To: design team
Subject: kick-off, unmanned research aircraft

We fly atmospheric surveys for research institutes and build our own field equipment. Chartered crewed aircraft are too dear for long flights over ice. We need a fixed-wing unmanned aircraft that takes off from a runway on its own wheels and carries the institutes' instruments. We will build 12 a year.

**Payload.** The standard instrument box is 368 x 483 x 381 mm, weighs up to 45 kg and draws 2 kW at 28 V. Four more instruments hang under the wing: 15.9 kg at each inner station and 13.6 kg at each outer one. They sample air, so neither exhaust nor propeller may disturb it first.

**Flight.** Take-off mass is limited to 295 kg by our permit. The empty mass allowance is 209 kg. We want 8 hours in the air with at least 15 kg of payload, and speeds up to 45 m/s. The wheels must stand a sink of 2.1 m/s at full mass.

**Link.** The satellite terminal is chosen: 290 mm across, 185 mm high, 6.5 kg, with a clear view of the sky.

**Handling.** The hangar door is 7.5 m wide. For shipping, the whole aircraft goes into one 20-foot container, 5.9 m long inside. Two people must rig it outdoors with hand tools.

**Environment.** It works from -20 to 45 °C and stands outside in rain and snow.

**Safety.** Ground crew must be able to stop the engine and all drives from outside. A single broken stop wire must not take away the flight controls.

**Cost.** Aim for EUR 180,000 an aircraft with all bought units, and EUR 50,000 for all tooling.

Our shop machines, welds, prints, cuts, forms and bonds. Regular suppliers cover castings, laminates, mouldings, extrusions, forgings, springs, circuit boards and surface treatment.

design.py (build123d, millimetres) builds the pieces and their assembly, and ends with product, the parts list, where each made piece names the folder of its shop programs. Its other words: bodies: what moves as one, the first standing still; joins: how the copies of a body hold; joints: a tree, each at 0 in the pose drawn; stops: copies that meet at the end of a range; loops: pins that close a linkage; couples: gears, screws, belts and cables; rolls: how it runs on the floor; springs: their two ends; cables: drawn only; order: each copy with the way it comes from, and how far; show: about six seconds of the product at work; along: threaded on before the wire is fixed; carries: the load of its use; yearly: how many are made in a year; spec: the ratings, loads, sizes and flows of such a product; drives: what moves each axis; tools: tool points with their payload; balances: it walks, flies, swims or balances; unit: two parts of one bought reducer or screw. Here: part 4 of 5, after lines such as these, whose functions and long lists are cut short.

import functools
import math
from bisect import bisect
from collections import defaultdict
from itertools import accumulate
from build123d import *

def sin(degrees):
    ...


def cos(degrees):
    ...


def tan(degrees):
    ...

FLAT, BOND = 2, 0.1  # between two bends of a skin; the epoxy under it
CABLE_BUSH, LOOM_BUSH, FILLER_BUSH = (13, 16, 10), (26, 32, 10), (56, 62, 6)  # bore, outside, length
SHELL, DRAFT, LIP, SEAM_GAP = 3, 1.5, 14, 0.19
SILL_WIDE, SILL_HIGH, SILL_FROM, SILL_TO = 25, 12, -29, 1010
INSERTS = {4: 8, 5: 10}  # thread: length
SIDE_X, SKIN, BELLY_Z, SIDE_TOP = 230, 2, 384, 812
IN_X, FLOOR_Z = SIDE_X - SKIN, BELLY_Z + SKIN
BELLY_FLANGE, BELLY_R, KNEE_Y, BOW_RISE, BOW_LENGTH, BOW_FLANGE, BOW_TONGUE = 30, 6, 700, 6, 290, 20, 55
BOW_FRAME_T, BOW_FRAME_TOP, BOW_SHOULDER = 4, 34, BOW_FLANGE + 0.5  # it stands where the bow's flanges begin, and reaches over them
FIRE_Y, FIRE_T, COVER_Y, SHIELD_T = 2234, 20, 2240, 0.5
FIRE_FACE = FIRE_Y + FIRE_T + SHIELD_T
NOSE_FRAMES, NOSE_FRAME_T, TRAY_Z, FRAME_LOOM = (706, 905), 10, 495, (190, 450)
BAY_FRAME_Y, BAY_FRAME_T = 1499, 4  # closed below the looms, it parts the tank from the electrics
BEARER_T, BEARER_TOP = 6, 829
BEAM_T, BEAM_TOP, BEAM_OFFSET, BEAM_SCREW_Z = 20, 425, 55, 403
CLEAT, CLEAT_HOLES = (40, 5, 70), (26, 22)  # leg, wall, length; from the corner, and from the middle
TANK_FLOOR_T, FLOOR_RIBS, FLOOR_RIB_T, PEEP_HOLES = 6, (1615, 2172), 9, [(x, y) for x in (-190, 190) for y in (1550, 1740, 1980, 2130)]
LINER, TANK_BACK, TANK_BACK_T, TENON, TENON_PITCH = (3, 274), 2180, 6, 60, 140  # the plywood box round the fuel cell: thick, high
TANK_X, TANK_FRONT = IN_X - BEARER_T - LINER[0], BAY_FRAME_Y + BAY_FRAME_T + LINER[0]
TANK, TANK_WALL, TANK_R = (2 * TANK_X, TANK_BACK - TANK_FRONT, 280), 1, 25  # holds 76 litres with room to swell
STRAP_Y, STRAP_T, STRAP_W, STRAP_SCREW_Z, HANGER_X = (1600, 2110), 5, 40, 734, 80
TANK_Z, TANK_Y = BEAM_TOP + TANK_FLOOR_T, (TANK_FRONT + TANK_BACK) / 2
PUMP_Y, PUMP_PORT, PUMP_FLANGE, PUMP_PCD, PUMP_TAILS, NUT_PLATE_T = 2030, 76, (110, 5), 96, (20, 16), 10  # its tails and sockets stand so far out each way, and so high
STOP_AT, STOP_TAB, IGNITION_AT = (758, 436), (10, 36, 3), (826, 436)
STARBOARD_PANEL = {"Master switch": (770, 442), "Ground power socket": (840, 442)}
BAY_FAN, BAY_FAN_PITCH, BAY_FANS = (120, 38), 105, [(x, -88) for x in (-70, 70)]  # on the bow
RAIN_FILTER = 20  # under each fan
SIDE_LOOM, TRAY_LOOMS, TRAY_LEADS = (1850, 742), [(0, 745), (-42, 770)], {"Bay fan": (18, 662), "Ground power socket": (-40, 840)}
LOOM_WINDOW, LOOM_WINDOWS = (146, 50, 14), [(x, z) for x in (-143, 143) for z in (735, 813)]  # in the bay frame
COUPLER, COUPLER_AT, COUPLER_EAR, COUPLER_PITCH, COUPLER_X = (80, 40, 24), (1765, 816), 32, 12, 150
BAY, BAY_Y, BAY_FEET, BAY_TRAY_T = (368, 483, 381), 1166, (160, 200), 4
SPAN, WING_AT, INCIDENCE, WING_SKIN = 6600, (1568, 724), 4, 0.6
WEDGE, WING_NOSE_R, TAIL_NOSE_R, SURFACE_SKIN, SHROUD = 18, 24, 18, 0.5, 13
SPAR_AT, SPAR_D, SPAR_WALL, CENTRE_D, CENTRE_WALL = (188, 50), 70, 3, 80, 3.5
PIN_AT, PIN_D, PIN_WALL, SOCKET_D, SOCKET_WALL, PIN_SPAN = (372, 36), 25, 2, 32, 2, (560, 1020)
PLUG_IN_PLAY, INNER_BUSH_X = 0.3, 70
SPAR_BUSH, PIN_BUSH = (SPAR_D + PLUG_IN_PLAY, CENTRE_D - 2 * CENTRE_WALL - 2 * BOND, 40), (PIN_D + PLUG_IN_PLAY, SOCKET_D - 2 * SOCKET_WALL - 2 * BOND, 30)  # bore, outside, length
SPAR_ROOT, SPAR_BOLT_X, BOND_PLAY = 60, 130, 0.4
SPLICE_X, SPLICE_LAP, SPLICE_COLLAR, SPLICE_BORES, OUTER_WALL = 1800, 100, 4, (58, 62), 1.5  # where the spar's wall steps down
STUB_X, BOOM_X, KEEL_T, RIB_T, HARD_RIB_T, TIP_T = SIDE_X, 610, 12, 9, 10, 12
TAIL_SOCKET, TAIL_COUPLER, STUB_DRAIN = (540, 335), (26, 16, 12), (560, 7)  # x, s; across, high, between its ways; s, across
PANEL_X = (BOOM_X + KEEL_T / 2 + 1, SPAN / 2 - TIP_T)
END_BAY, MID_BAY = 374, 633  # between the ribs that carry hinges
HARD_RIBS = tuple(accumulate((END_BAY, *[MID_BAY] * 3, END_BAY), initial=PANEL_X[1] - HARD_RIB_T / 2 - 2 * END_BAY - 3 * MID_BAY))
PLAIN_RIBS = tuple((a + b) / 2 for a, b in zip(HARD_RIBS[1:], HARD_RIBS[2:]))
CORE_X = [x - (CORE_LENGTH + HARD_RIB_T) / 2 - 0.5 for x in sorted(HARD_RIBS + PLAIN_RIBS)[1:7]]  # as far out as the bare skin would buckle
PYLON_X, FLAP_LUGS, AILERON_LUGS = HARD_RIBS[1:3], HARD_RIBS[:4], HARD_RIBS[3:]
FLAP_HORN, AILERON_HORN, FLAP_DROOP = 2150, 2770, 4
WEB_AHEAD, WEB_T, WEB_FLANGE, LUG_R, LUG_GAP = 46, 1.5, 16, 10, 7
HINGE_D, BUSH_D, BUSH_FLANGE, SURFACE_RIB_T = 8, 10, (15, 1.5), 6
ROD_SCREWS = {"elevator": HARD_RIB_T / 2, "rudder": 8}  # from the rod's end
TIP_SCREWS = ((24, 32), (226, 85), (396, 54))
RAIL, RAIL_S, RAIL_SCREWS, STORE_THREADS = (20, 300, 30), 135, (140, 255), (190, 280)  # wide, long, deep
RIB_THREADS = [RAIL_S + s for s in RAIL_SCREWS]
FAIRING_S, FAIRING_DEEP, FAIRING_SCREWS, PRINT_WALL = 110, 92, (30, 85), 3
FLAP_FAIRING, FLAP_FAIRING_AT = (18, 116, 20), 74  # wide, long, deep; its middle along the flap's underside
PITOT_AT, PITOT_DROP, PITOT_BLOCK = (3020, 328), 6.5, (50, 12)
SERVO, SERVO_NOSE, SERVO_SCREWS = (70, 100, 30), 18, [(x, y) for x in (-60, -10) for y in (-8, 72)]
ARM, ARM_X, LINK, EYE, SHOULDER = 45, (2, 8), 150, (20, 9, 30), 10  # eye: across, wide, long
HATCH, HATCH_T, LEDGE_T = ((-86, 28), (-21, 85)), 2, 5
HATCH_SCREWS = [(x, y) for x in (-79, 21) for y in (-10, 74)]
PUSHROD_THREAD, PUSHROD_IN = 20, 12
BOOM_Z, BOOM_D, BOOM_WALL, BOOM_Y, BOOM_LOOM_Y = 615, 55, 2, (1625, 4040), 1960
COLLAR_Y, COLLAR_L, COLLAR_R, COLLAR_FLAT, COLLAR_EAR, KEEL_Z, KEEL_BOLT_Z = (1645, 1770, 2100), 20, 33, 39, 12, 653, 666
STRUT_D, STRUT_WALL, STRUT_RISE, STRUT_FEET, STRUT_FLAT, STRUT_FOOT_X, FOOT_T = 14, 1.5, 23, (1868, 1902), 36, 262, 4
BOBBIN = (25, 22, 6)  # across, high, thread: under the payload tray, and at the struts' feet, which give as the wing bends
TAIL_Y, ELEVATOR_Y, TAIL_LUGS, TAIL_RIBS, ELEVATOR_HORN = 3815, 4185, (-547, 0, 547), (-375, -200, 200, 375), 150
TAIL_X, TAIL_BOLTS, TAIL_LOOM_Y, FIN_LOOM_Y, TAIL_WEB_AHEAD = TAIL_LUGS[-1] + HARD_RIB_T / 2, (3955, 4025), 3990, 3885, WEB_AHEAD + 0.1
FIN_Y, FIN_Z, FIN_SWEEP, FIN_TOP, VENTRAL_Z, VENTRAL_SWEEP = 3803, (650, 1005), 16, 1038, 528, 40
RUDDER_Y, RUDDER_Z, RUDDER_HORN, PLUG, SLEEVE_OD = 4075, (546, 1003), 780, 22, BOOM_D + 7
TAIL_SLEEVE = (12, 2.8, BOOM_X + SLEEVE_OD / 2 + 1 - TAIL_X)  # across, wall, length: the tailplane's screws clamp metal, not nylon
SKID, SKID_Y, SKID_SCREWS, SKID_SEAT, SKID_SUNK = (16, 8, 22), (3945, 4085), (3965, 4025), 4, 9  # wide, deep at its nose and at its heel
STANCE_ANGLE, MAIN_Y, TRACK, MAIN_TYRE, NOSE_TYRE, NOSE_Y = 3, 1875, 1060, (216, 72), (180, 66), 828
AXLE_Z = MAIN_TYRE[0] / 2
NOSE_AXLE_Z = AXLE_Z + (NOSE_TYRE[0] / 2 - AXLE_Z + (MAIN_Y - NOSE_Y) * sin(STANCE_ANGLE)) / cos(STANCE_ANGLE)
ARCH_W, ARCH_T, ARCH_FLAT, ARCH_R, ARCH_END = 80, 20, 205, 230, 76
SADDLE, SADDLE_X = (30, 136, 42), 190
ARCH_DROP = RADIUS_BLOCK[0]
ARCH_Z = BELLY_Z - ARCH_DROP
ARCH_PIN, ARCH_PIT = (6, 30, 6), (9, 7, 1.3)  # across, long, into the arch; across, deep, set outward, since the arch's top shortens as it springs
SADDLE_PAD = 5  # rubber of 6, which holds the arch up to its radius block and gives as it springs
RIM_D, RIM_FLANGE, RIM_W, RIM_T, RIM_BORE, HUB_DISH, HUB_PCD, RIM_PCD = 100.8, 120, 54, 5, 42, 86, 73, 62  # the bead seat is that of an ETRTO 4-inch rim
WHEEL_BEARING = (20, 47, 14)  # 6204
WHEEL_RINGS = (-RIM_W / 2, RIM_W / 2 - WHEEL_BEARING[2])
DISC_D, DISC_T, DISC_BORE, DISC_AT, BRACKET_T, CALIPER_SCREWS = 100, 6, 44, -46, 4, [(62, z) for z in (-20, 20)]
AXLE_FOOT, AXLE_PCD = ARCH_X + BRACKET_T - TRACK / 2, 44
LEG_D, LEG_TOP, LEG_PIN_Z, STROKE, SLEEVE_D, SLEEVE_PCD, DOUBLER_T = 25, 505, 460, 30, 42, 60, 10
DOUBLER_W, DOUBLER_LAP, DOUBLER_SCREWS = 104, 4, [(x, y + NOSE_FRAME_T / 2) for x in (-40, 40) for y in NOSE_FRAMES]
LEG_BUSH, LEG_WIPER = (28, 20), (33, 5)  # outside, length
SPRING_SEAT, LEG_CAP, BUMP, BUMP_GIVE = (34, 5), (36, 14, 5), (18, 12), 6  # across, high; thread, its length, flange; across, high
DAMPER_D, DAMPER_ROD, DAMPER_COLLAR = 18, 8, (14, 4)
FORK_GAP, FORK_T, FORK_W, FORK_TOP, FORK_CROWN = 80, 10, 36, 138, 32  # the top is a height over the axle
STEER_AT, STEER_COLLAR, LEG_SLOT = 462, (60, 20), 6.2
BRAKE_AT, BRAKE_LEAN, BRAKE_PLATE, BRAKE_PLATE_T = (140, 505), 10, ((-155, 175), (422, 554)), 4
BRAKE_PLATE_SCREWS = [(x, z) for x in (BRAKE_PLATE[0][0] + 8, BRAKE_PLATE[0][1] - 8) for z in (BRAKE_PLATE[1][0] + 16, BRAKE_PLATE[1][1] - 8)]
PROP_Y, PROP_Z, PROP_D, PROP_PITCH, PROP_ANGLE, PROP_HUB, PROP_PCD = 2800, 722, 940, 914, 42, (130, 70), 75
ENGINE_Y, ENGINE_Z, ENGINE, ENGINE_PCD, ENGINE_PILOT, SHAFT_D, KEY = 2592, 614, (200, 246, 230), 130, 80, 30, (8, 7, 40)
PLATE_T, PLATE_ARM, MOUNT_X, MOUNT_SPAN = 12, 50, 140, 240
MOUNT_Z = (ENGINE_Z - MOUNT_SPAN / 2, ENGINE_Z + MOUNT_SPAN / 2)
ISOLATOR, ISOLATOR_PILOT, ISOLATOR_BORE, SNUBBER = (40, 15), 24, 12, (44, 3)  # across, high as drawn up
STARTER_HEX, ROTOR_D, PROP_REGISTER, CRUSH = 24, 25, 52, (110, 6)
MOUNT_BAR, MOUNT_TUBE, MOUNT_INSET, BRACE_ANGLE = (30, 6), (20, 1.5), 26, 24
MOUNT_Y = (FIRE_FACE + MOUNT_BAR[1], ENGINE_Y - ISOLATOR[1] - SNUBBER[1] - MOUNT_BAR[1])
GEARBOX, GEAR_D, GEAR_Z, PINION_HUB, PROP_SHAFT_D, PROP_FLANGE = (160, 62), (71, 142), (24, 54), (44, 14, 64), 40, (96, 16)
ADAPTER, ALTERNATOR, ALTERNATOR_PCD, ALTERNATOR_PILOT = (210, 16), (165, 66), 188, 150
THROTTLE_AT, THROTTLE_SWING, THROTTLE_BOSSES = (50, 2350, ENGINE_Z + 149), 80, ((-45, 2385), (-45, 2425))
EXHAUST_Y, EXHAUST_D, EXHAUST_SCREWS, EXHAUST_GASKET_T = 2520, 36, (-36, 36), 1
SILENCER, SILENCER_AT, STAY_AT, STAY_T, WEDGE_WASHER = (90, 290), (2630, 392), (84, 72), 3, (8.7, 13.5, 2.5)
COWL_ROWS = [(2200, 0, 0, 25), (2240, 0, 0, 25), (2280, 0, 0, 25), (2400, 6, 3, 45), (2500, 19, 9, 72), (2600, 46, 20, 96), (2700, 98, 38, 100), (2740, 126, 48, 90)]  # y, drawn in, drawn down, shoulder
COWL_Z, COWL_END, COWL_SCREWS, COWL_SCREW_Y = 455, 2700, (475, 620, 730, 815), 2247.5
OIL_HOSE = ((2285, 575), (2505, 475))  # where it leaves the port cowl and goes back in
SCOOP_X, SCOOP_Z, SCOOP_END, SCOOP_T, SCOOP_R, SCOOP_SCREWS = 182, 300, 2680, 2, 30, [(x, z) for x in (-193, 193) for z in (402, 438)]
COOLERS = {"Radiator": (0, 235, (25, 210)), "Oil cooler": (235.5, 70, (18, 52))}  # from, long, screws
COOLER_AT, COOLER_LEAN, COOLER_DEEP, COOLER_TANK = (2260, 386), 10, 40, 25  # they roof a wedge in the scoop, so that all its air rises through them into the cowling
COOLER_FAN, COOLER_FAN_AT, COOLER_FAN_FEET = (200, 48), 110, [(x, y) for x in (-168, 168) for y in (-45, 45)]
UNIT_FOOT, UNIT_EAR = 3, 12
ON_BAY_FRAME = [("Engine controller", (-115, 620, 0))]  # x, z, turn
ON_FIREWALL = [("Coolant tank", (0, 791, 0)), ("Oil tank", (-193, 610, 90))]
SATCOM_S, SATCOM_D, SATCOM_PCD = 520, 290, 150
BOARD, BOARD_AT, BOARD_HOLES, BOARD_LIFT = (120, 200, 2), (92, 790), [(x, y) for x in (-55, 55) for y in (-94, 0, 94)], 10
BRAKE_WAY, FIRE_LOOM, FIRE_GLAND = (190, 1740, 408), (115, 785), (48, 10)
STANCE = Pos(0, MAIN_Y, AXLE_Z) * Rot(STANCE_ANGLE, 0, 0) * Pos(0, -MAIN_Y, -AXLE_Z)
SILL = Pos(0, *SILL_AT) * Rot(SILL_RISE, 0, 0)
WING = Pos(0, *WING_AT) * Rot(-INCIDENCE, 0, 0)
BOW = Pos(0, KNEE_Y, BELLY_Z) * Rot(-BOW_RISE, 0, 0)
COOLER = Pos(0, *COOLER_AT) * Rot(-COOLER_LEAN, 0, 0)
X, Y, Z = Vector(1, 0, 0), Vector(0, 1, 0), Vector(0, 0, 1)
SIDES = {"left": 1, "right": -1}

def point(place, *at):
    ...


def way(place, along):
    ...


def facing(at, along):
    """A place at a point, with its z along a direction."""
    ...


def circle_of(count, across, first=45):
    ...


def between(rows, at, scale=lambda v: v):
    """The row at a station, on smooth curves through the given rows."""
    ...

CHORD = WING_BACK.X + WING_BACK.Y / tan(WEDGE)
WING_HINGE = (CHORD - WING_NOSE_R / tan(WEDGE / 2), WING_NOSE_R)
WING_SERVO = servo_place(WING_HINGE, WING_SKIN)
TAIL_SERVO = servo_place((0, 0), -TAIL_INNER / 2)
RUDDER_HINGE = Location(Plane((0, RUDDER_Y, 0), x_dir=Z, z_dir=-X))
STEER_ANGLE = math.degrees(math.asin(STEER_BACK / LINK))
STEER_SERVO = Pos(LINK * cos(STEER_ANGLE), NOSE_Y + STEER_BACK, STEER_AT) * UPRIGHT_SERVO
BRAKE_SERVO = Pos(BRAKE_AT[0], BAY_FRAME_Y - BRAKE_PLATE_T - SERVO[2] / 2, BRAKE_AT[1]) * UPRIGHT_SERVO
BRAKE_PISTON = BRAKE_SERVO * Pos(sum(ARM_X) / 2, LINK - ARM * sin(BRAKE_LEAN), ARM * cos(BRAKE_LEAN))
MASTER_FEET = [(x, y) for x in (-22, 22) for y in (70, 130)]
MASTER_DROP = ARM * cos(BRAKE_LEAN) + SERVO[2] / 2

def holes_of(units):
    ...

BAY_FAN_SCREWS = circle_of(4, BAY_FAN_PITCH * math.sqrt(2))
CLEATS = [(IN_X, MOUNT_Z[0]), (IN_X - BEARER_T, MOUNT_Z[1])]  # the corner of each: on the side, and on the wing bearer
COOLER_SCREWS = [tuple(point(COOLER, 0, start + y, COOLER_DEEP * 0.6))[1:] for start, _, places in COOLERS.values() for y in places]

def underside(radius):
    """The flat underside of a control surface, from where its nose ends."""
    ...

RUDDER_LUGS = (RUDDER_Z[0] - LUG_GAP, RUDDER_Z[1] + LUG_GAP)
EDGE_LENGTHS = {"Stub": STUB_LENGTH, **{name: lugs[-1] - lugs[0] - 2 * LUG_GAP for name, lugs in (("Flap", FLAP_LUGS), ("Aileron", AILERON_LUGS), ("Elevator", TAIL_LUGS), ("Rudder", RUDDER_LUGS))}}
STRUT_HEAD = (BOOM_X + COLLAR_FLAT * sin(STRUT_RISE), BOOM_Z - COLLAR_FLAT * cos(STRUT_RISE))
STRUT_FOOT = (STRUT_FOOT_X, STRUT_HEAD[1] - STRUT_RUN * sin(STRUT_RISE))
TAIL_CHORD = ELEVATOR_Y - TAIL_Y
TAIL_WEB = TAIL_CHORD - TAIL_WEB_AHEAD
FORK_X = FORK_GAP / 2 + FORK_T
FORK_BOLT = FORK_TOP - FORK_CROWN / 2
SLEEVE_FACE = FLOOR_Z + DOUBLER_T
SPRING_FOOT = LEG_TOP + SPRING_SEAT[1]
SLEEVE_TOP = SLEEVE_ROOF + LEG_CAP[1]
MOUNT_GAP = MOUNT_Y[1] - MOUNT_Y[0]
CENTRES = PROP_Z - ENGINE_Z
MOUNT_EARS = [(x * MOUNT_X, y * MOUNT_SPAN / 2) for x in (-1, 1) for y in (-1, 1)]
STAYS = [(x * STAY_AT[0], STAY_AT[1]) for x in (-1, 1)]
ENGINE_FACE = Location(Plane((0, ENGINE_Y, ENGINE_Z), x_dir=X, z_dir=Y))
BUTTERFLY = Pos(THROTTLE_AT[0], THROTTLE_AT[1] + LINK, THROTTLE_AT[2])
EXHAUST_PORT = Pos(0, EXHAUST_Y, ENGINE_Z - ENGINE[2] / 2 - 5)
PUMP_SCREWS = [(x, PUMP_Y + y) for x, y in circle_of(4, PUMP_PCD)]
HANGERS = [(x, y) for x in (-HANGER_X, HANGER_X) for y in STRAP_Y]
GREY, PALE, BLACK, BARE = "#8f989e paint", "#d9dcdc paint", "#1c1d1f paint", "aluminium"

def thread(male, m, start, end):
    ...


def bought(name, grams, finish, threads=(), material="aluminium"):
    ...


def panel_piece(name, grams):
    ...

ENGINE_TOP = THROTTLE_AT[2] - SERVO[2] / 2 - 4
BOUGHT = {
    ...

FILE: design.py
    "Fuel pump": bought("in-tank fuel module with two pumps 28 V 60 W, swirl pot, filter, 3 bar regulator, shut-off valve, level sender and FKM gasket", 1000, BARE),
    "Oil tank": bought("oil tank 1 L", 400, BARE),
    "Coolant tank": bought("coolant header tank 0.5 L with pressure cap", 300, BARE),
    "Satellite antenna": bought("satellite terminal with steered dish 28 V 90 W", 6500, PALE, [thread(False, 5, (x, y, 0), (x, y, 12)) for x, y in circle_of(4, SATCOM_PCD)]),
    "Stop button": panel_piece("emergency stop button 22 mm, four normally closed contacts that open positively, 28 V 6 A, IP67", 70),
    "Ignition switch": bought("key switch 12 mm, two separate contacts, 28 V 2 A, IP67", 20, "black plastic", [thread(True, 12, (0, 0, 0), (0, 0, -SKIN - 14))], "brass"),
    "Master switch": panel_piece("battery master switch 22 mm with a removable key, 28 V 100 A, IP67", 130),
    "Ground power socket": panel_piece("keyed two-pole ground power socket 22 mm with cap and ideal diode, 28 V 100 A, IP67", 120),
    "Panel nut": bought("panel nut M22 x 1", 5, "black plastic", [{"male": False, "d": 22, "pitch": 1, "from": [0, 0, 0], "to": [0, 0, 5]}], "PA6"),
    "GNSS antenna": bought("two-frequency satellite positioning antenna, M12 stud", 140, PALE, [thread(True, 12, (0, 0, 0), (0, 0, -SKIN - 14))], "ASA"),
    "Whip antenna": bought("whip antenna, M12 stud", 40, PALE, [thread(True, 12, (0, 0, 0), (0, 0, -SKIN - 14))], "brass"),
    "Pitot tube": bought("heated pitot-static tube 28 V 40 W with pressure sensors and CAN, M10 stud", 70, "stainless steel", [thread(True, 10, (0, 0, 0), (0, 0, -18))], "stainless steel"),
    "Standoff": bought("hexagon standoff M3 x 10, male and female", 2, "brass", [thread(True, 3, (0, 0, 0), (0, 0, -5)), thread(False, 3, (0, 0, BOARD_LIFT), (0, 0, 3))], "brass"),
    "Wheel bearing inner": {"bought": "BEARING 6204"}, "Wheel bearing outer": {"bought": "BEARING 6204"},  # sealed, with C3 play
    "Jam nut": {"bought": "ISO4035 M6"}, "Thin nut M12": {"bought": "ISO4035 M12"}, "Lock nut M5": {"bought": "ISO7040 M5"},
    "Lock nut M8": {"bought": "ISO7040 M8"}, "Axle nut": {"bought": "ISO7040 M14"}, "Axle washer": {"bought": "ISO7089 M14"}, "Wide washer": bought("large washer M6, ISO 7093", 3, "zinc steel", material="steel"), "Steering pin": {"bought": "ISO2338 6x60"}, "Arch pin": {"bought": "ISO2338 6x30"},
    "Thin nut M10": {"bought": "ISO4035 M10"}, "Washer M5": {"bought": "ISO7089 M5"},
    **{f"Insert M{m}": {"bought": f"INSERT M{m}x{length}"} for m, length in INSERTS.items()},
}

# ---------------------------------------------------------------- where each copy goes, and in which order

# Bonds between plastic and aluminium are elastic polyurethane; all others are epoxy
PLACES, BODIES, JOINS, JOINTS, LOOPS, DRIVES, STOPS = defaultdict(list), defaultdict(list, airframe=[]), [], [], [], [], []
HOME = Location()


def at(place, *p):
    return [round(v, 3) for v in point(STANCE * place, *(p or (0, 0, 0)))]


def toward(place, along):
    return [round(v, 6) for v in way(STANCE * place, along)]


def fit(piece, place=HOME, body="airframe", **joined):
    """Places one copy, and joins it to others: glue=[copies]."""
    PLACES[piece].append(STANCE * place)
    copy = f"{piece}-{len(PLACES[piece])}"
    BODIES[body].append(copy)
    JOINS.extend([copy, other, kind] for kind, others in joined.items() for other in others)
    return copy


def put(copies, along=Z, travel=100, place=HOME):
    return [{"put": [copies] if isinstance(copies, str) else list(copies), "from": toward(place, along), "travel": travel}]


def thread_in(copies, *moves):
    """Copies that come in round a corner; the moves lead from their place outward."""
    return [{"put": [copies] if isinstance(copies, str) else list(copies), "path": [toward(HOME, move) for move in moves]}]


def first(*copies):
    return [{"put": list(copies)}]


def group(name, steps, along=Z, travel=100, place=HOME):
    return [{"group": name, "steps": steps}, *put(f"@{name}", along, travel, place)]


def screws(kind, m, length, seats, out, place=HOME, body="airframe", patch=True, via=()):
    """Screws whose heads bear at the seats, and come from the direction out, after the moves via if they are hard to reach."""
    copies = [fit(f"{kind} screw M{m}x{length}" + " with locking patch" * patch, place * facing(seat, out), body) for seat in seats]
    return thread_in(copies, way(place, out) * (length + 2), *via) if via else put(copies, out, length + 2, place)


def hot_screws(length, seats, out, place):
    """M8 screws on the exhaust, where a locking patch would melt."""
    return put([fit("Wedge washer", place * facing(seat, out)) for seat in seats], out, 10, place) + screws("Cap", 8, length, [Vector(seat) + out * WEDGE_WASHER[2] for seat in seats], out, place, patch=False)


def joint(name, on, place, along, span=None, kind="hinge", **more):
    JOINTS.append({"name": name, "type": kind, "on": on, "moves": name, "at": at(place), "axis": toward(place, along), **({"range": list(span)} if span else {}), **more})


def servo(name, kind, place, arm, span, speed):
    """A servo with its arm turned by an angle; its shaft is a driven joint."""
    case, output = fit(f"{kind} servo", place), fit(f"{kind} servo arm", place * Rot(arm, 0, 0), f"{name} servo")
    joint(f"{name} servo", "airframe", place, X, span)
    DRIVES.append({"joint": f"{name} servo", "by": [case, output], "rated": 8 if kind == "Fast" else 16, "peak": 16 if kind == "Fast" else 30, "speed": speed})
    return case, output


def servo_screws(place, through):
    return screws("Button", 4, {2: 8, 4: 12, 10: 16}[through], [(x, y, -SERVO[2] / 2 - through) for x, y in SERVO_SCREWS], -Z, place)


def pushrod(name, place, arm, slant, driven):
    """The pushrod from a servo's arm to what it drives, on two shoulder screws."""
    near = place * Pos(point(Rot(arm, 0, 0), ARM_X[1] + SHOULDER / 2, 0, -ARM)) * Rot(slant, 0, 0)
    far, body = near * Pos(0, LINK, 0) * Rot(180, 0, 0), f"{name} pushrod"
    steps = first(fit("Pushrod", near * facing((0, EYE[2] - PUSHROD_IN, 0), Y), body))
    for end in (near, far):
        steps += put(fit("Jam nut", end * facing((0, EYE[2], 0), Y), body), -Y, 20, end) + put(fit("Rod end", end, body), -Y, 20, end)
    joint(body, f"{name} servo", near, X)
    LOOPS.append({"between": [body, driven], "at": at(far), "axis": toward(far, X)})
    pins = [fit("Shoulder screw", end * facing((SHOULDER / 2, 0, 0), X), on) for end, on in ((near, f"{name} servo"), (far, driven))]
    return group(body, steps, X, 25, place) + put(pins, X, 20, place)


def hatch_drive(name, kind, place, hinge_slant, arm, span, speed):
    """A servo on its hatch, screwed to the ledge in a skin, and its pushrod."""
    floor = place * Pos(0, 0, -SERVO[2] / 2)
    steps = first(*servo(name, kind, place, arm, span, speed)) + put(fit("Hatch", floor), -Z, 50, place) + servo_screws(place, HATCH_T)
    return group(f"{name} hatch", steps, -Z, 60, place) + screws("Button", 4, 8, [(x, y, -HATCH_T) for x, y in HATCH_SCREWS], -Z, floor) + pushrod(name, place, arm, hinge_slant, name)


def cable_bush(wall, middle, along, place=HOME):
    """A rubber bush, pushed into a cable's hole from the direction along."""
    return put(fit("Cable bush", place * facing(middle, along) * Pos(0, 0, -CABLE_BUSH[2] / 2), glue=[wall]), along, 15, place)


def rod_screw(rod, kind, out=-Z):
    """The screw through a lug that keeps a tail hinge rod in."""
    return screws("Button", 3, 12, [X * ROD_SCREWS[kind] + out * LUG_R], out, rod)


def ledge(place, *bonded):
    return fit("Hatch ledge", place * Pos(0, 0, -SERVO[2] / 2), glue=bonded)


def edge_strip(kind, skin, thickness, apex, body="airframe"):
    """Slides the wedge into a skin whose outer faces would meet at apex, with y along the chord."""
    place = apex * Pos(0, -(thickness + BOND) / sin(WEDGE / 2), 0)
    return put(fit(f"{kind} edge strip", place, body, glue=[skin]), X, EDGE_LENGTHS[kind] + 20, place)


def control_surface(name, piece, hinge, lugs, horn, span, on_wing):
    """A skin with a bushed rib beside each hinge lug, and the rib that carries its horn. The chord lies along y of hinge."""
    rib, radius = ("Flap rib", WING_NOSE_R) if on_wing else ("Rudder rib", TAIL_NOSE_R)
    skin, lugs = fit(piece, hinge, name), sorted(lugs)
    steps, rows = first(skin), [(x, 1) for x in lugs[:-1]] + [(lugs[-1], -1), (horn - LUG_GAP + SURFACE_RIB_T / 2, 0)]
    steps += edge_strip(name.split()[-1].title(), skin, SURFACE_SKIN, hinge * Pos((lugs[0] + lugs[-1]) / 2, radius / sin(WEDGE / 2), 0), name)
    for x, inward in sorted(rows):
        place = hinge * Pos(x + (inward or 1) * (LUG_GAP + SURFACE_RIB_T / 2), 0, 0)
        copy = fit(rib, place, name, glue=[skin])
        if inward:
            bush = fit("Hinge bush", place * facing((-inward * SURFACE_RIB_T / 2, 0, 0), -inward * X), name, press=[copy])
            steps += group(f"{name} {copy}", first(copy) + put(bush, -inward * X, 10, hinge), X, lugs[-1] - x + 20, hinge)
        else:
            steps, horn_rib = steps + put(copy, X, lugs[-1] - x + 20, hinge), copy
    foot = hinge * Pos(horn, 0, 0) * underside(radius)
    if name.endswith("flap"):
        steps += put([fit("Flap fairing", foot * Pos(x - horn, FLAP_FAIRING_AT, 0), name, glue=[skin]) for x in lugs[1:-1]], -Z, 20, foot)
    joint(name, "airframe", hinge * Pos(lugs[1] if len(lugs) > 2 else horn, 0, 0), X, span)
    return group(name, steps + put(fit("Wing horn" if on_wing else "Tail horn", foot, name, glue=[skin, horn_rib]), -Z, 35, foot), Y, 60, hinge)


def slant_of(servo_at, hinge_h):
    return math.degrees(math.asin((hinge_h - servo_at.position.Z) / LINK))


def units(table, place):
    """Boxes screwed down on a face that is the xy plane of place."""
    steps = []
    for name, (x, y, turn) in table:
        steps += put(fit(name, place * Pos(x, y, 0) * Rot(0, 0, turn)), Z, 20, place)
    return steps + screws("Button", 4, 8 if table is not ON_FIREWALL else 12, [(x, y, UNIT_FOOT) for x, y in holes_of(table)], Z, place)


def fuselage():
    belly = fit("Belly", Pos(0, 0, BELLY_Z))
    sides = [fit("Left side", Pos(IN_X, 0, 0), glue=[belly]), fit("Right side", Pos(-SIDE_X, 0, 0), glue=[belly])]
    frames = [fit(name, Pos(0, y, 0), glue=[belly, *sides]) for name, y in (*(("Nose frame", y) for y in NOSE_FRAMES), ("Bay frame", BAY_FRAME_Y), ("Fire frame", FIRE_Y))]
    beams = [fit("Gear beam", Pos(0, MAIN_Y + y * BEAM_OFFSET, 0), glue=[belly]) for y in (-1, 1)]
    bearers = [fit("Wing bearer", Pos(x, 0, 0), glue=[side, *frames[2:]]) for x, side in zip((IN_X - BEARER_T, -IN_X), sides)]
    sills = [fit("Sill", SILL * Pos(x * (IN_X - SILL_WIDE / 2), 0, 0) * (HOME if x > 0 else Pos(0, 0, -SILL_HIGH) * Rot(0, 180, 0)), glue=[side]) for x, side in zip((1, -1), sides)]
    steps = first(belly) + put(fit("Gear doubler", Pos(0, NOSE_Y, FLOOR_Z), glue=[belly, *frames[:2]]), Z, 60) + put(frames + beams, Z, 60) + put(bearers, Z, 460)
    steps += screws("Button", 5, 25, [(x, y, BELLY_Z) for x, y in DOUBLER_SCREWS], -Z) + put(fit("Loom bush", facing((FRAME_LOOM[0], NOSE_FRAMES[1], FRAME_LOOM[1]), Y), glue=[frames[1]]), Y, 15)
    for x in (SADDLE_X, -SADDLE_X):
        pad = fit("Gear block", Pos(x, MAIN_Y, FLOOR_Z), glue=[belly, *beams])
        steps += group(pad.lower(), first(pad) + put(fit("Arch pin", Pos(x, MAIN_Y, ARCH_Z - ARCH_PIN[2]), press=[pad]), -Z, 25), Z, 60)
        steps += put(fit("Radius block", Pos(x, MAIN_Y, BELLY_Z) * Rot(0, 0, 90), glue=[belly]), -Z, 20)
    bow, across = fit("Bow", BOW, glue=sides), BOW * Pos(0, BOW_TONGUE - BOW_LENGTH + BOW_FRAME_T / 2, 0)
    bow_frame = fit("Bow frame", across, glue=[bow])
    steps += put(sides[0], X, 20) + put(sides[1], -X, 20) + put(bow, -Z, 40) + put(bow_frame, Z, 50, BOW)
    steps += put(fit("Bow seal", across * Pos(0, BOW_FRAME_T / 2, BOW_SHOULDER), glue=[bow_frame]), Y, 15, BOW) + put(sills, Z, 40, SILL)
    for x in (BRAKE_WAY[0], -BRAKE_WAY[0]):
        steps += put(fit("Hose bush", Pos(x, BRAKE_WAY[1], BELLY_Z), glue=[belly]), -Z, 15) + cable_bush(frames[2], (x, BAY_FRAME_Y + BAY_FRAME_T / 2, BRAKE_WAY[2]), -Y)
    for x, side, bearer in zip((1, -1), sides, bearers):
        for (wall, z), bonded in zip(CLEATS, (side, bearer)):
            rows = [z - CLEAT_HOLES[1], z + CLEAT_HOLES[1]]
            steps += thread_in(fit("Frame cleat", Location(Plane((x * wall, FIRE_Y, z), x_dir=-x * X, z_dir=x * Z)), glue=[bonded, frames[3]]), (-x * X - Y) * 30, Z * 420)
            steps += screws("Button", 5, 16, [(x * (wall - CLEAT_HOLES[0]), FIRE_Y - CLEAT[1], v) for v in rows], -Y, via=[Z * 420])
            inside = [(x * (wall - CLEAT[1]), FIRE_Y - CLEAT_HOLES[0], v) for v in rows]
            if bonded == side:
                steps += screws("Button", 5, 16, [(x * SIDE_X, y, v) for _, y, v in inside], x * X) + thread_in([fit("Lock nut M5", facing(seat, -x * X)) for seat in inside], -x * X * 30, Z * 420)
            else:
                steps += screws("Button", 5, 10, inside, -x * X)
    ribs = [fit("Floor rib", Pos(0, y, 0), glue=[belly]) for y in FLOOR_RIBS]
    floor = fit("Tank floor", Pos(0, 0, BEAM_TOP), glue=[*beams, *ribs, frames[2]])
    back = fit("Tank back", Pos(0, TANK_BACK, TANK_Z), glue=[floor])
    box = first(floor) + put(back, Z, 20)
    for x, inner, bearer in zip((1, -1), (TANK_X, -TANK_X - LINER[0]), bearers):
        box += put(fit("Tank side", Pos(inner, 0, TANK_Z), glue=[floor, back, bearer]), x * X, 20)
    steps += put(ribs, Z, 460) + group("tank box", box, Z, 460) + put(fit("Tank front", Pos(0, TANK_FRONT, 0), glue=[frames[2]]), Z, 440)
    steps += put([fit("Edge grommet", Pos(x, BAY_FRAME_Y + BAY_FRAME_T / 2, z) * Rot(90, 0, 0), glue=[frames[2]]) for x, z in LOOM_WINDOWS], -Y, 15)
    for x, bearer in zip((1, -1), bearers):
        steps += put(fit("Loom bush", facing((x * SIDE_X, *SIDE_LOOM), -x * X), glue=[bearer]), -x * X, 15)
    button = Location(Plane((SIDE_X, *STOP_AT), x_dir=Y, z_dir=X))
    steps += put(fit("Stop button", button), X, 30) + thread_in(fit("Panel nut", button * facing((0, 0, -SKIN), -Z)), -X * 80, Z * 450)
    key = Location(Plane((SIDE_X, *IGNITION_AT), x_dir=Y, z_dir=X))
    steps += put(fit("Ignition switch", key), X, 30) + thread_in(fit("Thin nut M12", key * facing((0, 0, -SKIN), -Z)), -X * 80, Z * 450)
    for name, spot in STARBOARD_PANEL.items():
        steps += thread_in(fit(name, facing((-IN_X, *spot), X)), X * 80, Z * 450) + put(fit("Panel nut", facing((-SIDE_X, *spot), -X)), -X, 20)
    for name, z in (("Rain filter", SKIN), ("Bay fan", SKIN + RAIN_FILTER)):
        steps += put([fit(name, BOW * Pos(x, y, z)) for x, y in BAY_FANS], Z, 60, BOW)
    return steps + screws("Button", 4, 30, [(x + u, y + v, 0) for x, y in BAY_FANS for u, v in BAY_FAN_SCREWS], -Z, BOW)


def wheel(name, place, carrier, main):
    """A wheel with its bearings; z points outward along the axle."""
    hub = fit("Wheel hub", place, name)
    back = DISC_AT - DISC_T if main else -RIM_W / 2 - RIM_T
    steps = first(hub)
    for z, along in zip(WHEEL_RINGS, (-Z, Z)):
        steps += put([fit("Wheel bearing outer", place * Pos(0, 0, z), name, press=[hub]), fit("Wheel bearing inner", place * Pos(0, 0, z), carrier)], along, 30, place)
        if z < 0:
            steps += put(fit("Wheel spacer", place * Pos(0, 0, z + WHEEL_BEARING[2]), carrier), Z, 60, place)
    steps += put(fit("Main tyre" if main else "Nose tyre", place, name), -Z, 70, place) + put(fit("Wheel rim", place, name), -Z, 20, place)
    if main:
        steps += put([fit("Disc spacer", place * Pos(x, y, DISC_AT), name) for x, y in circle_of(4, RIM_PCD)], -Z, 20, place)  # stainless, to keep the disc's heat from the tyre
        steps += put(fit("Brake disc", place * Pos(0, 0, back), name), -Z, 20, place)
    joint(name, carrier, place, way(place.inverse(), X))
    return steps + screws("Cap" if main else "Button", 6, 35 if main else 16, [(x, y, back) for x, y in circle_of(4, RIM_PCD)], -Z, place, name)


def axle_nut(place, z, body):
    return put(fit("Axle washer", place * Pos(0, 0, z), body), Z, 30, place) + put(fit("Axle nut", place * Pos(0, 0, z + 2.5), body), Z, 30, place)


def main_gear():
    steps = put(fit("Gear arch", Pos(0, MAIN_Y, 0)), -Z, 40)
    for x in (1, -1):
        saddle = fit("Saddle", place := Pos(x * SADDLE_X, MAIN_Y, BELLY_Z) * Rot(0, 0, 90))
        pad = fit("Saddle pad", place * Pos(0, 0, -ARCH_DROP - ARCH_T - SADDLE_PAD), glue=[saddle])
        steps += group(saddle.lower(), first(saddle) + put(pad, Z, 35), -Z, 40)
    steps += screws("Cap", 8, 50, [(x * SADDLE_X, MAIN_Y + y * BEAM_OFFSET, BELLY_Z - SADDLE[2] + 9) for x in (1, -1) for y in (1, -1)], -Z)
    steps += put(fit("Arch cover", Pos(0, MAIN_Y, BELLY_Z)), -Z, 40) + screws("Button", 5, 16, [(0, MAIN_Y + y * BEAM_OFFSET, BELLY_Z - 4) for y in (1, -1)], -Z)
    for word, side in SIDES.items():
        place = Location(Plane((side * TRACK / 2, MAIN_Y, AXLE_Z), x_dir=Y, z_dir=side * X))
        steps += put(fit("Caliper bracket", place * Pos(0, 0, AXLE_FOOT - BRACKET_T)), Z, 20, place) + put(fit("Main axle", place), Z, 20, place)
        steps += screws("Cap", 6, 35, [(x, y, AXLE_FOOT - BRACKET_T - ARCH_T) for x, y in circle_of(4, AXLE_PCD)], -Z, place)
        steps += group(f"{word} wheel", wheel(f"{word} wheel", place, "airframe", True), Z, 100, place) + axle_nut(place, RIM_W / 2, "airframe")
        steps += put(fit("Brake caliper", place), X, 60, place) + screws("Cap", 6, 16, [(u, v, AXLE_FOOT - BRACKET_T) for u, v in CALIPER_SCREWS], -Z, place)
    return steps


def nose_gear():
    column, axle = Pos(0, NOSE_Y, 0), Location(Plane((0, NOSE_Y, NOSE_AXLE_Z), x_dir=Y, z_dir=X))
    sleeve, collar = fit("Leg sleeve", column), fit("Steering collar", column * Pos(0, 0, LEG_PIN_Z), "nose steering")
    leg, pin = fit("Nose leg", column, "nose stroke"), fit("Steering pin", column * facing((-STEER_COLLAR[0] / 2, 0, LEG_PIN_Z), X), "nose steering", press=[collar])
    joint("nose steering", "airframe", column * Pos(0, 0, LEG_PIN_Z), Z, (-30, 30))
    joint("nose stroke", "nose steering", column * Pos(0, 0, LEG_PIN_Z), Z, (0, STROKE), "slide")
    seat, bump = fit("Spring seat", column * Pos(0, 0, LEG_TOP), "nose stroke"), fit("Bump rubber", column * Pos(0, 0, SPRING_FOOT + DAMPER_COLLAR[1]), "nose stroke")
    damper = [fit("Leg damper", column), fit("Leg damper rod", column, "nose stroke"), bump]
    STOPS.extend({"joint": "nose stroke", "at": end, "between": pair} for end, pair in ((0, [seat, sleeve]), (STROKE, [bump, damper[0]])))
    lined = first(sleeve) + put(fit("Leg bush", column * Pos(0, 0, LEG_TOP - LEG_BUSH[1] - 1), press=[sleeve]), Z, 190)
    lined += put(fit("Leg bush", column * Pos(0, 0, BELLY_Z + LEG_WIPER[1]), press=[sleeve]), -Z, 35) + put(fit("Leg wiper", column * Pos(0, 0, BELLY_Z), press=[sleeve]), -Z, 15)
    steps = group("leg sleeve", lined, Z, 40) + screws("Cap", 6, 16, [(x, y, SLEEVE_FACE + 8) for x, y in circle_of(4, SLEEVE_PCD)], Z, column) + put(collar, Z, 220)
    steps += put(leg, -Z, 130) + put(pin, -X, 65) + put(seat, Z, 170) + put(damper, Z, 180) + put(fit("Leg spring", column * Pos(0, 0, SPRING_FOOT)), Z, 180)
    steps += put(fit("Leg cap", column * facing((0, 0, SLEEVE_TOP), -Z)), Z, 40) + put(fit("Lock nut M8", column * Pos(0, 0, SLEEVE_TOP + LEG_CAP[2])), Z, 20)
    steps += put(servo("nose steering", "Slow", STEER_SERVO, 180 + STEER_ANGLE, (-30, 30), 60), Z, 20, STEER_SERVO) + servo_screws(STEER_SERVO, NOSE_FRAME_T)
    steps += pushrod("nose steering", STEER_SERVO, 180 + STEER_ANGLE, STEER_ANGLE, "nose steering")
    steps += put(fit("Nose fork", Pos(0, NOSE_Y, NOSE_AXLE_Z), "nose stroke"), -Z, 40) + screws("Cap", 8, 50, [(0, -FORK_W / 2, NOSE_AXLE_Z + FORK_BOLT)], -Y, column, "nose stroke")
    steps += put(fit("Lock nut M8", column * facing((0, FORK_W / 2, NOSE_AXLE_Z + FORK_BOLT), Y), "nose stroke"), Y, 20)
    turning = wheel("nose wheel", axle, "nose stroke", False)
    for z, out in ((-FORK_GAP / 2, -Z), (RIM_W / 2, Z)):
        turning += put(fit("Fork spacer", axle * Pos(0, 0, z), "nose stroke"), out, 20, axle)
    return steps + group("nose wheel", turning, -Z, 120) + put(fit("Nose axle", axle, "nose stroke"), -Z, 130, axle) + axle_nut(axle, FORK_X, "nose stroke")


def bay():
    arm = 180 + BRAKE_LEAN
    drive = first(fit("Brake plate", Pos(0, BAY_FRAME_Y, 0))) + put(servo("brake", "Slow", BRAKE_SERVO, arm, (-2 * BRAKE_LEAN, 0), 60), -Y, 20) + servo_screws(BRAKE_SERVO, BRAKE_PLATE_T)
    drive += put([fit("Master cylinder", BRAKE_PISTON), fit("Master piston", BRAKE_PISTON, "brake piston")], -Y, 20)
    drive += screws("Button", 4, 8, [(x, y, UNIT_FOOT - MASTER_DROP) for x, y in MASTER_FEET], Z, BRAKE_PISTON)
    joint("brake piston", "airframe", BRAKE_PISTON * Pos(0, 70, 0), Y, (0, 16), "slide")
    steps = [{"group": "brake drive", "steps": drive + pushrod("brake", BRAKE_SERVO, arm, 0, "brake piston")}] + thread_in("@brake drive", -Y * 20, Z * 450)
    steps += screws("Button", 4, 8, [(x, BAY_FRAME_Y - BRAKE_PLATE_T, z) for x, z in BRAKE_PLATE_SCREWS], -Y, via=[-Y * 80, Z * 450]) + units(ON_BAY_FRAME, Pos(0, BAY_FRAME_Y, 0) * Rot(90, 0, 0))
    feet = [(x * BAY_FEET[0], BAY_Y + y * BAY_FEET[1]) for x in (-1, 1) for y in (-1, 1)]
    steps += put([fit("Payload isolator", Pos(x, y, FLOOR_Z)) for x, y in feet], Z, 30) + screws("Button", 6, 8, [(x, y, BELLY_Z) for x, y in feet], -Z)
    top = FLOOR_Z + BOBBIN[1]
    return steps + put(fit("Payload tray", Pos(0, BAY_Y, top)), Z, 450) + screws("Button", 6, 10, [(x, y, top + BAY_TRAY_T) for x, y in feet], Z)


def tank():
    top = TANK_Z + TANK[2]
    steps = put(fit("Fuel tank"), Z, 470) + put([fit("Tank strap", Pos(0, y, top)) for y in STRAP_Y], Z, 170)
    for x in (1, -1):
        steps += screws("Button", 5, 10, [(x * (IN_X - BEARER_T - STRAP_T), y, STRAP_SCREW_Z) for y in STRAP_Y], -x * X)
    steps += screws("Button", 5, 12, [(x, y, top + STRAP_T) for x, y in HANGERS], Z)
    return steps + put(fit("Fuel pump", Pos(0, PUMP_Y, top)), Z, 300) + screws("Button", 5, 12, [(x, y, top + PUMP_FLANGE[1]) for x, y in PUMP_SCREWS], Z)


def centre_wing():
    root = -BOOM_X - KEEL_T / 2
    tubes = [fit(name, Pos(point(WING, root, *where)), glue=["Wing bearer-1", "Wing bearer-2"]) for name, where in (("Centre spar", SPAR_AT), ("Centre socket", PIN_AT))]
    steps = put(tubes, X, 900)
    for word, side in SIDES.items():
        end = BOOM_X - KEEL_T / 2
        for name, tube_copy, where, x in (("Spar bush", tubes[0], SPAR_AT, INNER_BUSH_X + SPAR_BUSH[2]), ("Spar bush", tubes[0], SPAR_AT, -root), ("Pin bush", tubes[1], PIN_AT, -root)):
            steps += put(fit(name, facing(point(WING, side * x, *where), -side * X), glue=[tube_copy]), side * X, 50 - root - x)  # bonded in line on a mandrel
        skin = fit("Stub skin", WING * Pos(side * (STUB_X + end) / 2, 0, 0))
        root_rib = fit("Stub rib", WING * Pos(side * (STUB_X + RIB_T / 2), 0, 0), glue=[skin, *tubes, f"{word.title()} side-1"])  # its face hands the torque of boom and wing to the side
        ribs = [root_rib, fit("Stub rib", WING * Pos(side * (end - RIB_T / 2), 0, 0), glue=[skin, *tubes])]
        wedge = edge_strip("Stub", skin, WING_SKIN, WING * Pos(side * (STUB_X + end) / 2, CHORD, 0) * Rot(-WEDGE / 2, 0, 0))
        steps += group(f"{word} stub", first(skin) + wedge + put(ribs[0], -side * X, 20) + put(ribs[1], side * X, 20), side * X, 400)
        steps += put(fit("Tail coupler", WING * Pos(side * TAIL_SOCKET[0], TAIL_SOCKET[1], 0), glue=[skin]), -Z, 25, WING)
        foot = Location(Plane((side * (IN_X - BEARER_T), *COUPLER_AT), x_dir=Z, z_dir=-side * X))
        steps += put(fit("Loom coupler", foot), Z, 60) + screws("Button", 4, 8, [(0, y * COUPLER_EAR, UNIT_FOOT) for y in (-1, 1)], Z, foot)
        keel = fit("Boom rib", WING * Pos(side * BOOM_X, 0, 0), glue=[ribs[1], *tubes])
        steps += put(keel, side * X, 30) + put(fit("Root coupler", WING * Pos(side * BOOM_X, 0, 0), glue=[keel]), side * X, 30)
    return steps

def outer_wing(word, side):
    """Bonded in a jig that holds spar and pin at the centre wing's distance, and the ribs' lugs in line on a rod; the skins are laid on under vacuum."""
    out, title, middle = side * X, word.title(), WING * Pos(side * sum(PANEL_X) / 2, 0, 0)
    skin, upper, flip = fit(f"{title} wing skin", WING), fit("Upper wing skin", middle), Rot(0, 0, 90 - 90 * side)
    strap = fit("Nose strap", middle, glue=[skin, upper])
    spar, pin = fit("Wing spar", Pos(point(WING, side * SPAR_ROOT, *SPAR_AT)) * flip), fit("Wing pin", Pos(point(WING, side * PIN_SPAN[0], *PIN_AT)) * flip)
    splice = fit("Spar splice", facing(point(WING, side * SPLICE_X, *SPAR_AT), out), glue=[spar])
    outer = fit("Outer spar", Pos(point(WING, side * (SPLICE_X + SPLICE_COLLAR), *SPAR_AT)) * flip, glue=[splice])
    webs = {fit("Short rear spar" if b - a == END_BAY else "Long rear spar", WING * Pos(side * (a + b) / 2, 0, 0), glue=[skin, upper]): (a, b) for a, b in zip(HARD_RIBS, HARD_RIBS[1:])}
    ribs = {x: fit("Hinge rib" if x in HARD_RIBS else "Wing rib", WING * Pos(side * x, 0, 0), glue=[skin, upper, strap, spar if x < SPLICE_X else outer, *(web for web, (a, b) in webs.items() if a <= x <= b), *[pin] * (x < PIN_SPAN[1])]) for x in sorted(HARD_RIBS + PLAIN_RIBS)}
    servos = {x: WING * Pos(side * x, 0, 0) * WING_SERVO for x in (FLAP_HORN, AILERON_HORN)}
    steps = first(spar) + put(splice, out, SPLICE_LAP + 10) + put(outer, out, SPLICE_LAP + 10)
    for x, copy in ribs.items():
        steps += put(copy, out, PANEL_X[1] - x + 20)
    steps += put(pin, -out, 420) + sum((put(web, Y, 70, WING) for web in webs), [])
    steps += put([ledge(place, skin, web) for x, place in servos.items() for web, (a, b) in webs.items() if a < x < b], -Z, 20, WING)
    if side > 0:
        steps += put(fit("Pitot block", WING * Pos(*PITOT_AT, WING_SKIN), glue=[skin]), -Z, 20, WING)
    cores = put([fit("Skin core", WING * Pos(side * x, 0, 0), glue=[upper]) for x in CORE_X], -Z, 30, WING)
    steps += put(strap, -Y, 40, WING) + put(skin, -Z - Y / 2, 80, WING) + group(f"{word} upper skin", first(upper) + cores, Z - Y / 2, 100, WING)
    if side > 0:
        pitot = WING * Pos(*PITOT_AT, 0) * Rot(0, 180, 0)
        steps += group("pitot", first(fit("Pitot tube", pitot * Pos(0, 0, PITOT_DROP))) + put(fit("Thin nut M10", pitot), -Z, 20, pitot), Z, 20, pitot)
    for name, lugs, horn, kind, droop, span, speed in (("flap", FLAP_LUGS, FLAP_HORN, "Slow", FLAP_DROOP, (FLAP_DROOP - 30, FLAP_DROOP), 30), ("aileron", AILERON_LUGS, AILERON_HORN, "Fast", 0, (-20, 20), 150)):
        hinge = WING * Pos(0, *WING_HINGE) * Rot(-WEDGE / 2 - droop, 0, 0)
        steps += control_surface(f"{word} {name}", f"{title} {name}", hinge, [side * x for x in lugs], side * horn, span, True)
    steps += put(fit("Wing hinge rod", Pos(point(WING, side * (PANEL_X[0] - 0.5), *WING_HINGE)) * flip), out, 2700)  # shut in between boom rib and tip cap
    steps += put(fit("Tip cap", WING * Pos(side * (SPAN - TIP_T) / 2, 0, 0)), out, 20) + screws("Button", 5, 20, [(side * SPAN / 2, s, h) for s, h in TIP_SCREWS], out, WING)
    slant = slant_of(WING_SERVO, WING_HINGE[1])
    steps += hatch_drive(f"{word} flap", "Slow", servos[FLAP_HORN], slant, -FLAP_DROOP, (FLAP_DROOP - 30, FLAP_DROOP), 30)
    steps += hatch_drive(f"{word} aileron", "Fast", servos[AILERON_HORN], slant, 0, (-20, 20), 150)
    steps += put([fit("Pylon rail", WING * Pos(side * x, RAIL_S, 0)) for x in PYLON_X], -Z, 20, WING)
    steps += screws("Cap", 5, 25, [(side * x, s, -12) for x in PYLON_X for s in RIB_THREADS], -Z, WING)
    steps += put([fit("Pylon fairing", WING * Pos(side * x, FAIRING_S, 0)) for x in PYLON_X], -Z, 40, WING)
    steps += screws("Button", 5, 16, [(side * x, RAIL_S + s, -RAIL[2] - 6) for x in PYLON_X for s in FAIRING_SCREWS], -Z, WING)
    lock = Pos(point(WING, side * SPAR_BOLT_X, *SPAR_AT))
    steps = group(f"{word} wing", steps, out, 600) + screws("Cap", 8, 90, [(0, -CENTRE_D / 2, 0)], -Y, lock)
    return steps + put(fit("Lock nut M8", lock * facing((0, CENTRE_D / 2, 0), Y)), Y, 15)


def tail():
    plane = Pos(0, TAIL_Y, BOOM_Z)
    hinge, skin = plane * Pos(0, TAIL_CHORD, 0), fit("Tailplane skin", plane)
    web = fit("Tailplane spar", plane * Pos(0, TAIL_WEB, 0), glue=[skin])
    ribs = {x: fit("Tail hinge rib" if x in TAIL_LUGS else "Tail rib", plane * Pos(x, 0, 0), glue=[skin, web]) for x in sorted(TAIL_LUGS + TAIL_RIBS)}
    drive, slant = hinge * Pos(ELEVATOR_HORN, 0, 0) * TAIL_SERVO, slant_of(TAIL_SERVO, 0)
    steps = first(skin)
    for x, copy in sorted({**ribs, ELEVATOR_HORN: ledge(drive, skin, web)}.items()):
        steps += put(copy, X, TAIL_X - x + 120)
    steps += cable_bush(ribs[TAIL_LUGS[-1]], (TAIL_LUGS[-1], TAIL_LOOM_Y, BOOM_Z), X)
    steps += put(web, Y, 60) + control_surface("elevator", "Elevator", hinge, TAIL_LUGS, ELEVATOR_HORN, (-25, 25), False)
    steps += put(fit("Elevator hinge rod", rod := hinge * Pos(-TAIL_X, 0, 0)), X, 1120) + rod_screw(rod, "elevator") + hatch_drive("elevator", "Fast", drive, slant, 0, (-25, 25), 150)
    for word, side in SIDES.items():
        fin = Pos(side * BOOM_X, 0, 0)
        boom = fit("Boom", fin * Pos(0, BOOM_Y[0], BOOM_Z))
        fitting = fit(f"{word.title()} tail fitting", fin, glue=[boom])
        inserts = put([fit("Insert M4", fin * facing((0, y, VENTRAL_Z), -Z), press=[fitting]) for y in SKID_SCREWS], -Z, 15)  # melted in
        skin = fit("Fin skin", fin, glue=[fitting])
        cap, hinge = fit("Fin cap", fin, glue=[skin]), fin * RUDDER_HINGE
        drive = hinge * Pos(RUDDER_HORN, 0, 0) * TAIL_SERVO
        lead = Z.rotate(Axis.X, -FIN_SWEEP)
        web = fit("Fin spar", hinge * Pos(sum(FIN_Z) / 2, -TAIL_WEB_AHEAD, 0), glue=[skin])
        part = first(skin) + put(ledge(drive, skin, web), Y, 200) + put(fitting, -Z, 30) + inserts + put(cap, lead, 40) + put(web, Y, 60)
        deep, bushed = BOOM_D / 2 - 1.6 - CABLE_BUSH[2] / 2, first(boom)
        for y in COLLAR_Y[::-1]:
            bushed += put(fit("Boom collar", Location(Plane((side * BOOM_X, y, BOOM_Z), x_dir=side * X, z_dir=-side * Y)), glue=[boom]), -Y, y - BOOM_Y[0] + 20)
        for y, out, middle in ((BOOM_LOOM_Y, -side * X, BOOM_D / 2 - BOOM_WALL), (FIN_LOOM_Y, Z, deep), (TAIL_LOOM_Y, -X, deep))[:2 + (side > 0)]:
            bushed += cable_bush(boom, Vector(0, y, BOOM_Z) + out * middle, out, fin)
        part += group(f"{word} boom tube", bushed, -Y, 280) + control_surface(f"{word} rudder", "Rudder", hinge, RUDDER_LUGS, RUDDER_HORN, (-25, 25), False)
        part += put(fit("Rudder hinge rod", rod := hinge * Pos(VENTRAL_Z, 0, 0)), -Z, 500) + rod_screw(rod, "rudder", -side * Z) + hatch_drive(f"{word} rudder", "Fast", drive, slant, 0, (-25, 25), 150)
        part += put(fit("Tail skid", fin * Pos(0, 0, VENTRAL_Z)), -Z, 20) + screws("Button", 4, 12, [(0, y, VENTRAL_Z - SKID_SEAT) for y in SKID_SCREWS], -Z, fin)
        seats = [Vector(side * (TAIL_X + TAIL_SLEEVE[2]), y, BOOM_Z) for y in TAIL_BOLTS]
        part += put([fit("Tail sleeve", Pos(seat) * Rot(0, 0, 90 + 90 * side), glue=[boom, fitting]) for seat in seats], side * X, 100)
        steps += group(f"{word} boom", part, side * X, 40) + put([fit("Wide washer", facing(seat, side * X)) for seat in seats], side * X, 10)
        steps += screws("Cap", 6, 100, [seat + side * X * 1.6 for seat in seats], side * X)
    return steps


def booms():
    """The finished tail is lifted to the boom ribs and bolted on; its leads plug in under the stub wings."""
    steps = group("tail", tail(), -Z, 60)
    for k, (word, side) in enumerate(SIDES.items(), 1):
        steps += screws("Cap", 8, 35, [(side * (BOOM_X + KEEL_T / 2), y, KEEL_BOLT_Z) for y in COLLAR_Y], side * X, patch=False)
        steps += put([fit("Lock nut M8", facing((side * (BOOM_X - KEEL_T / 2 - COLLAR_EAR), y, KEEL_BOLT_Z), -side * X)) for y in COLLAR_Y], -side * X, 15)
        steps += screws("Cap", 6, 70, [(side * (BOOM_X - COLLAR_R - 2), y, BOOM_Z) for y in COLLAR_Y[:2]], -side * X)
        steps += put(fit("Boom nose", facing((side * BOOM_X, BOOM_Y[0], BOOM_Z), -Y), glue=[f"Boom-{k}"]), -Y, 20)
        down = Vector(side * sin(STRUT_RISE), 0, -cos(STRUT_RISE))
        feet = [Vector(side * STRUT_FOOT[0], y, STRUT_FOOT[1]) for y in STRUT_FEET]
        bracket = first(fit(f"{word.title()} strut foot")) + put([fit("Strut isolator", facing(p, -down)) for p in feet], down, 20)
        steps += group(f"{word} strut foot", bracket + screws("Button", 6, 10, [p - down * (BOBBIN[1] + FOOT_T) for p in feet], -down), side * X, 20)
        steps += screws("Cap", 8, 25, [(side * (SIDE_X + FOOT_T), MAIN_Y + y * BEAM_OFFSET, BEAM_SCREW_Z) for y in (-1, 1)], side * X)
        for name, a, head in zip(("Front strut", "Rear strut"), feet, COLLAR_Y):
            b = Vector(side * STRUT_HEAD[0], head, STRUT_HEAD[1])
            steps += put(fit(name, Location(Plane(a + down * STRUT_WALL, x_dir=b - a, z_dir=down))), down, 10)
            steps += screws("Button", 6, 10, [p + down * 2 * STRUT_WALL for p in (a, b)], down)
    return steps


def engine():
    aft = Location(Plane((0, FIRE_FACE, 0), x_dir=-X, z_dir=Y))
    steps = put(fit("Fire shield", Pos(0, FIRE_Y + FIRE_T, 0)), Y, 20) + units(ON_FIREWALL, aft)
    steps += put([fit("Fire gland", Location(Plane((x * FIRE_LOOM[0], FIRE_FACE, FIRE_LOOM[1]), x_dir=x * X, z_dir=-x * Y)), glue=["Fire shield-1"]) for x in (1, -1)], Y, 15)
    for word, side in SIDES.items():
        truss = Pos(side * MOUNT_X, MOUNT_Y[0], ENGINE_Z)
        foot, head = fit("Mount bar", truss * Pos(0, -MOUNT_BAR[1], 0)), fit("Mount bar", truss * Pos(0, MOUNT_GAP, 0))
        tubes = [fit("Mount tube", truss * Pos(0, 0, z * (MOUNT_SPAN / 2 - MOUNT_INSET)), weld=[foot, head]) for z in (-1, 1)]
        brace = fit("Mount brace", truss * Pos(0, 0, -MOUNT_GAP / 2 * tan(BRACE_ANGLE)) * Rot(BRACE_ANGLE, 0, 0), weld=[foot, head])
        steps += group(f"{word} mount", first(foot) + put(brace, Y, 20) + put(tubes, Y, 20) + put(head, Y, 20), Y, 20)
    steps += screws("Cap", 8, 25, [(x * MOUNT_X, MOUNT_Y[0], z) for x in (1, -1) for z in MOUNT_Z], Y)

    face, hub = ENGINE_FACE, ENGINE_FACE * Pos(0, -CENTRES, 0) * Rot(0, 0, -PROP_ANGLE)
    idle = 180 - THROTTLE_SWING / 2
    case, shaft = fit("Engine", face), fit("Engine shaft", face, "engine")
    unit = first(case, shaft, fit("Throttle lever", BUTTERFLY * Rot(idle, 0, 0), "throttle"))
    joint("throttle", "airframe", BUTTERFLY, X, (0, THROTTLE_SWING))
    joint("engine", "airframe", face, Z)
    joint("propeller", "airframe", hub * Pos(0, 0, 50), Z)
    DRIVES.append({"joint": "engine", "by": [case, shaft], "rated": 47, "peak": 53, "speed": 48000})
    front = face * Pos(0, 0, -ENGINE[1] - ADAPTER[1])
    unit += put(fit("Alternator adapter", front), -Y, 70) + screws("Cap", 8, 20, [(x, y, 11) for x, y in circle_of(4, ENGINE_PCD)], -Z, front)
    unit += put([fit("Alternator", front), fit("Alternator rotor", front, "engine", press=[shaft])], -Y, 60)  # its keyed hub is warmed and shrunk on
    unit += screws("Cap", 6, 20, [(x, y, -8) for x, y in circle_of(4, ALTERNATOR_PCD, 0)], -Z, front)
    drive = Pos(*THROTTLE_AT)
    unit += group("throttle drive", first(*servo("throttle", "Fast", drive, idle, (0, THROTTLE_SWING), 150)) + put(fit("Throttle bracket", Pos(0, 0, ENGINE_TOP + 4)), -Z, 20) + servo_screws(drive, 4), Z, 30)
    unit += screws("Cap", 6, 16, [(x, y, ENGINE_TOP + 4) for x, y in THROTTLE_BOSSES], Z) + pushrod("throttle", drive, idle, 0, "throttle")
    plate, grip = first(fit("Engine plate", face)), PLATE_T + ISOLATOR[1]
    for z, out in ((0, -Z), (PLATE_T, Z)):
        plate += put([fit("Engine isolator", face * facing((x, y, z), out)) for x, y in MOUNT_EARS], out, 20, face)
    plate += put([fit("Isolator sleeve", face * Pos(x, y, -ISOLATOR[1])) for x, y in MOUNT_EARS], Y, 50) + put([fit("Snubbing washer", face * facing((x, y, -ISOLATOR[1]), -Z)) for x, y in MOUNT_EARS], -Y, 10)
    unit += group("engine plate", plate, Y, 90) + put([fit("Gearbox", face), fit("Gearbox pinion", face, "engine"), fit("Propeller shaft", hub, "propeller")], Y, 70)
    unit += screws("Cap", 8, 90, [(x, y, PLATE_T + GEARBOX[1]) for x, y in circle_of(4, ENGINE_PCD)], Z, face)
    steps += group("engine", unit, Y, 350) + put([fit("Snubbing washer", face * Pos(x, y, grip)) for x, y in MOUNT_EARS], Y, 10)
    steps += screws("Cap", 8, 65, [(x, y, grip + SNUBBER[1]) for x, y in MOUNT_EARS], Z, face, patch=False)
    for x in (1, -1):
        steps += thread_in([fit("Lock nut M8", facing((x * MOUNT_X, MOUNT_Y[1], z), -Y)) for z in MOUNT_Z], -Y * 16, x * X * 140)
    steps += put(fit("Exhaust gasket", EXHAUST_PORT), -Z, 20) + put(fit("Silencer", EXHAUST_PORT), -Z, 90)
    steps += hot_screws(22, [(x, 0, -EXHAUST_GASKET_T - 6) for x in EXHAUST_SCREWS], -Z, EXHAUST_PORT) + hot_screws(16, [(x, y, PLATE_T + STAY_T) for x, y in STAYS], Z, face)
    cores, fan = [fit(name, COOLER * Pos(0, start, 0)) for name, (start, *_) in COOLERS.items()], COOLER * Pos(0, COOLER_FAN_AT, COOLER_DEEP)
    scoop = first(fit("Scoop")) + put(fit("Rear duct seal", glue=["Scoop-1"]), Z, 160) + put(cores, Z, 140)
    for x in (1, -1):
        scoop += screws("Button", 5, 12, [(x * SCOOP_X, y, z) for y, z in COOLER_SCREWS], x * X)
    scoop += put(fit("Front duct seal", glue=cores[:1]), -Y, 20) + put(fit("Radiator fan", fan), Z, 80) + screws("Button", 5, 12, [(x, y, UNIT_FOOT) for x, y in COOLER_FAN_FEET], Z, fan)
    steps += group("scoop", scoop, -Z, 190) + screws("Button", 5, 12, [(x, FIRE_FACE + SCOOP_T, z) for x, z in SCOOP_SCREWS], Y)
    cowls = [fit("Left cowl"), fit("Right cowl", glue=["Left cowl-1"])]
    steps += group("cowling", first(cowls[0]) + put(cowls[1], -X, 20), Z, 420)
    for y, z in OIL_HOSE:
        steps += cable_bush(cowls[0], (IN_X + SHELL / 2 + 1 - between(COWL_ROWS, y)[0], y, z), X)  # slit where the cowl is slotted
    for x in (1, -1):
        steps += screws("Button", 4, 10, [(x * (IN_X + SHELL + 0.1), COWL_SCREW_Y, z) for z in COWL_SCREWS], x * X)
    disc = hub * Pos(0, 0, PROP_Y - ENGINE_Y)
    steps += put(fit("Propeller", disc, "propeller"), Y, 30) + put(fit("Crush plate", disc * Pos(0, 0, PROP_HUB[1] / 2), "propeller"), Y, 20)
    return steps + screws("Cap", 8, 90, [(x, y, PROP_HUB[1] / 2 + CRUSH[1]) for x, y in circle_of(6, PROP_PCD, 0)], Z, disc, "propeller")
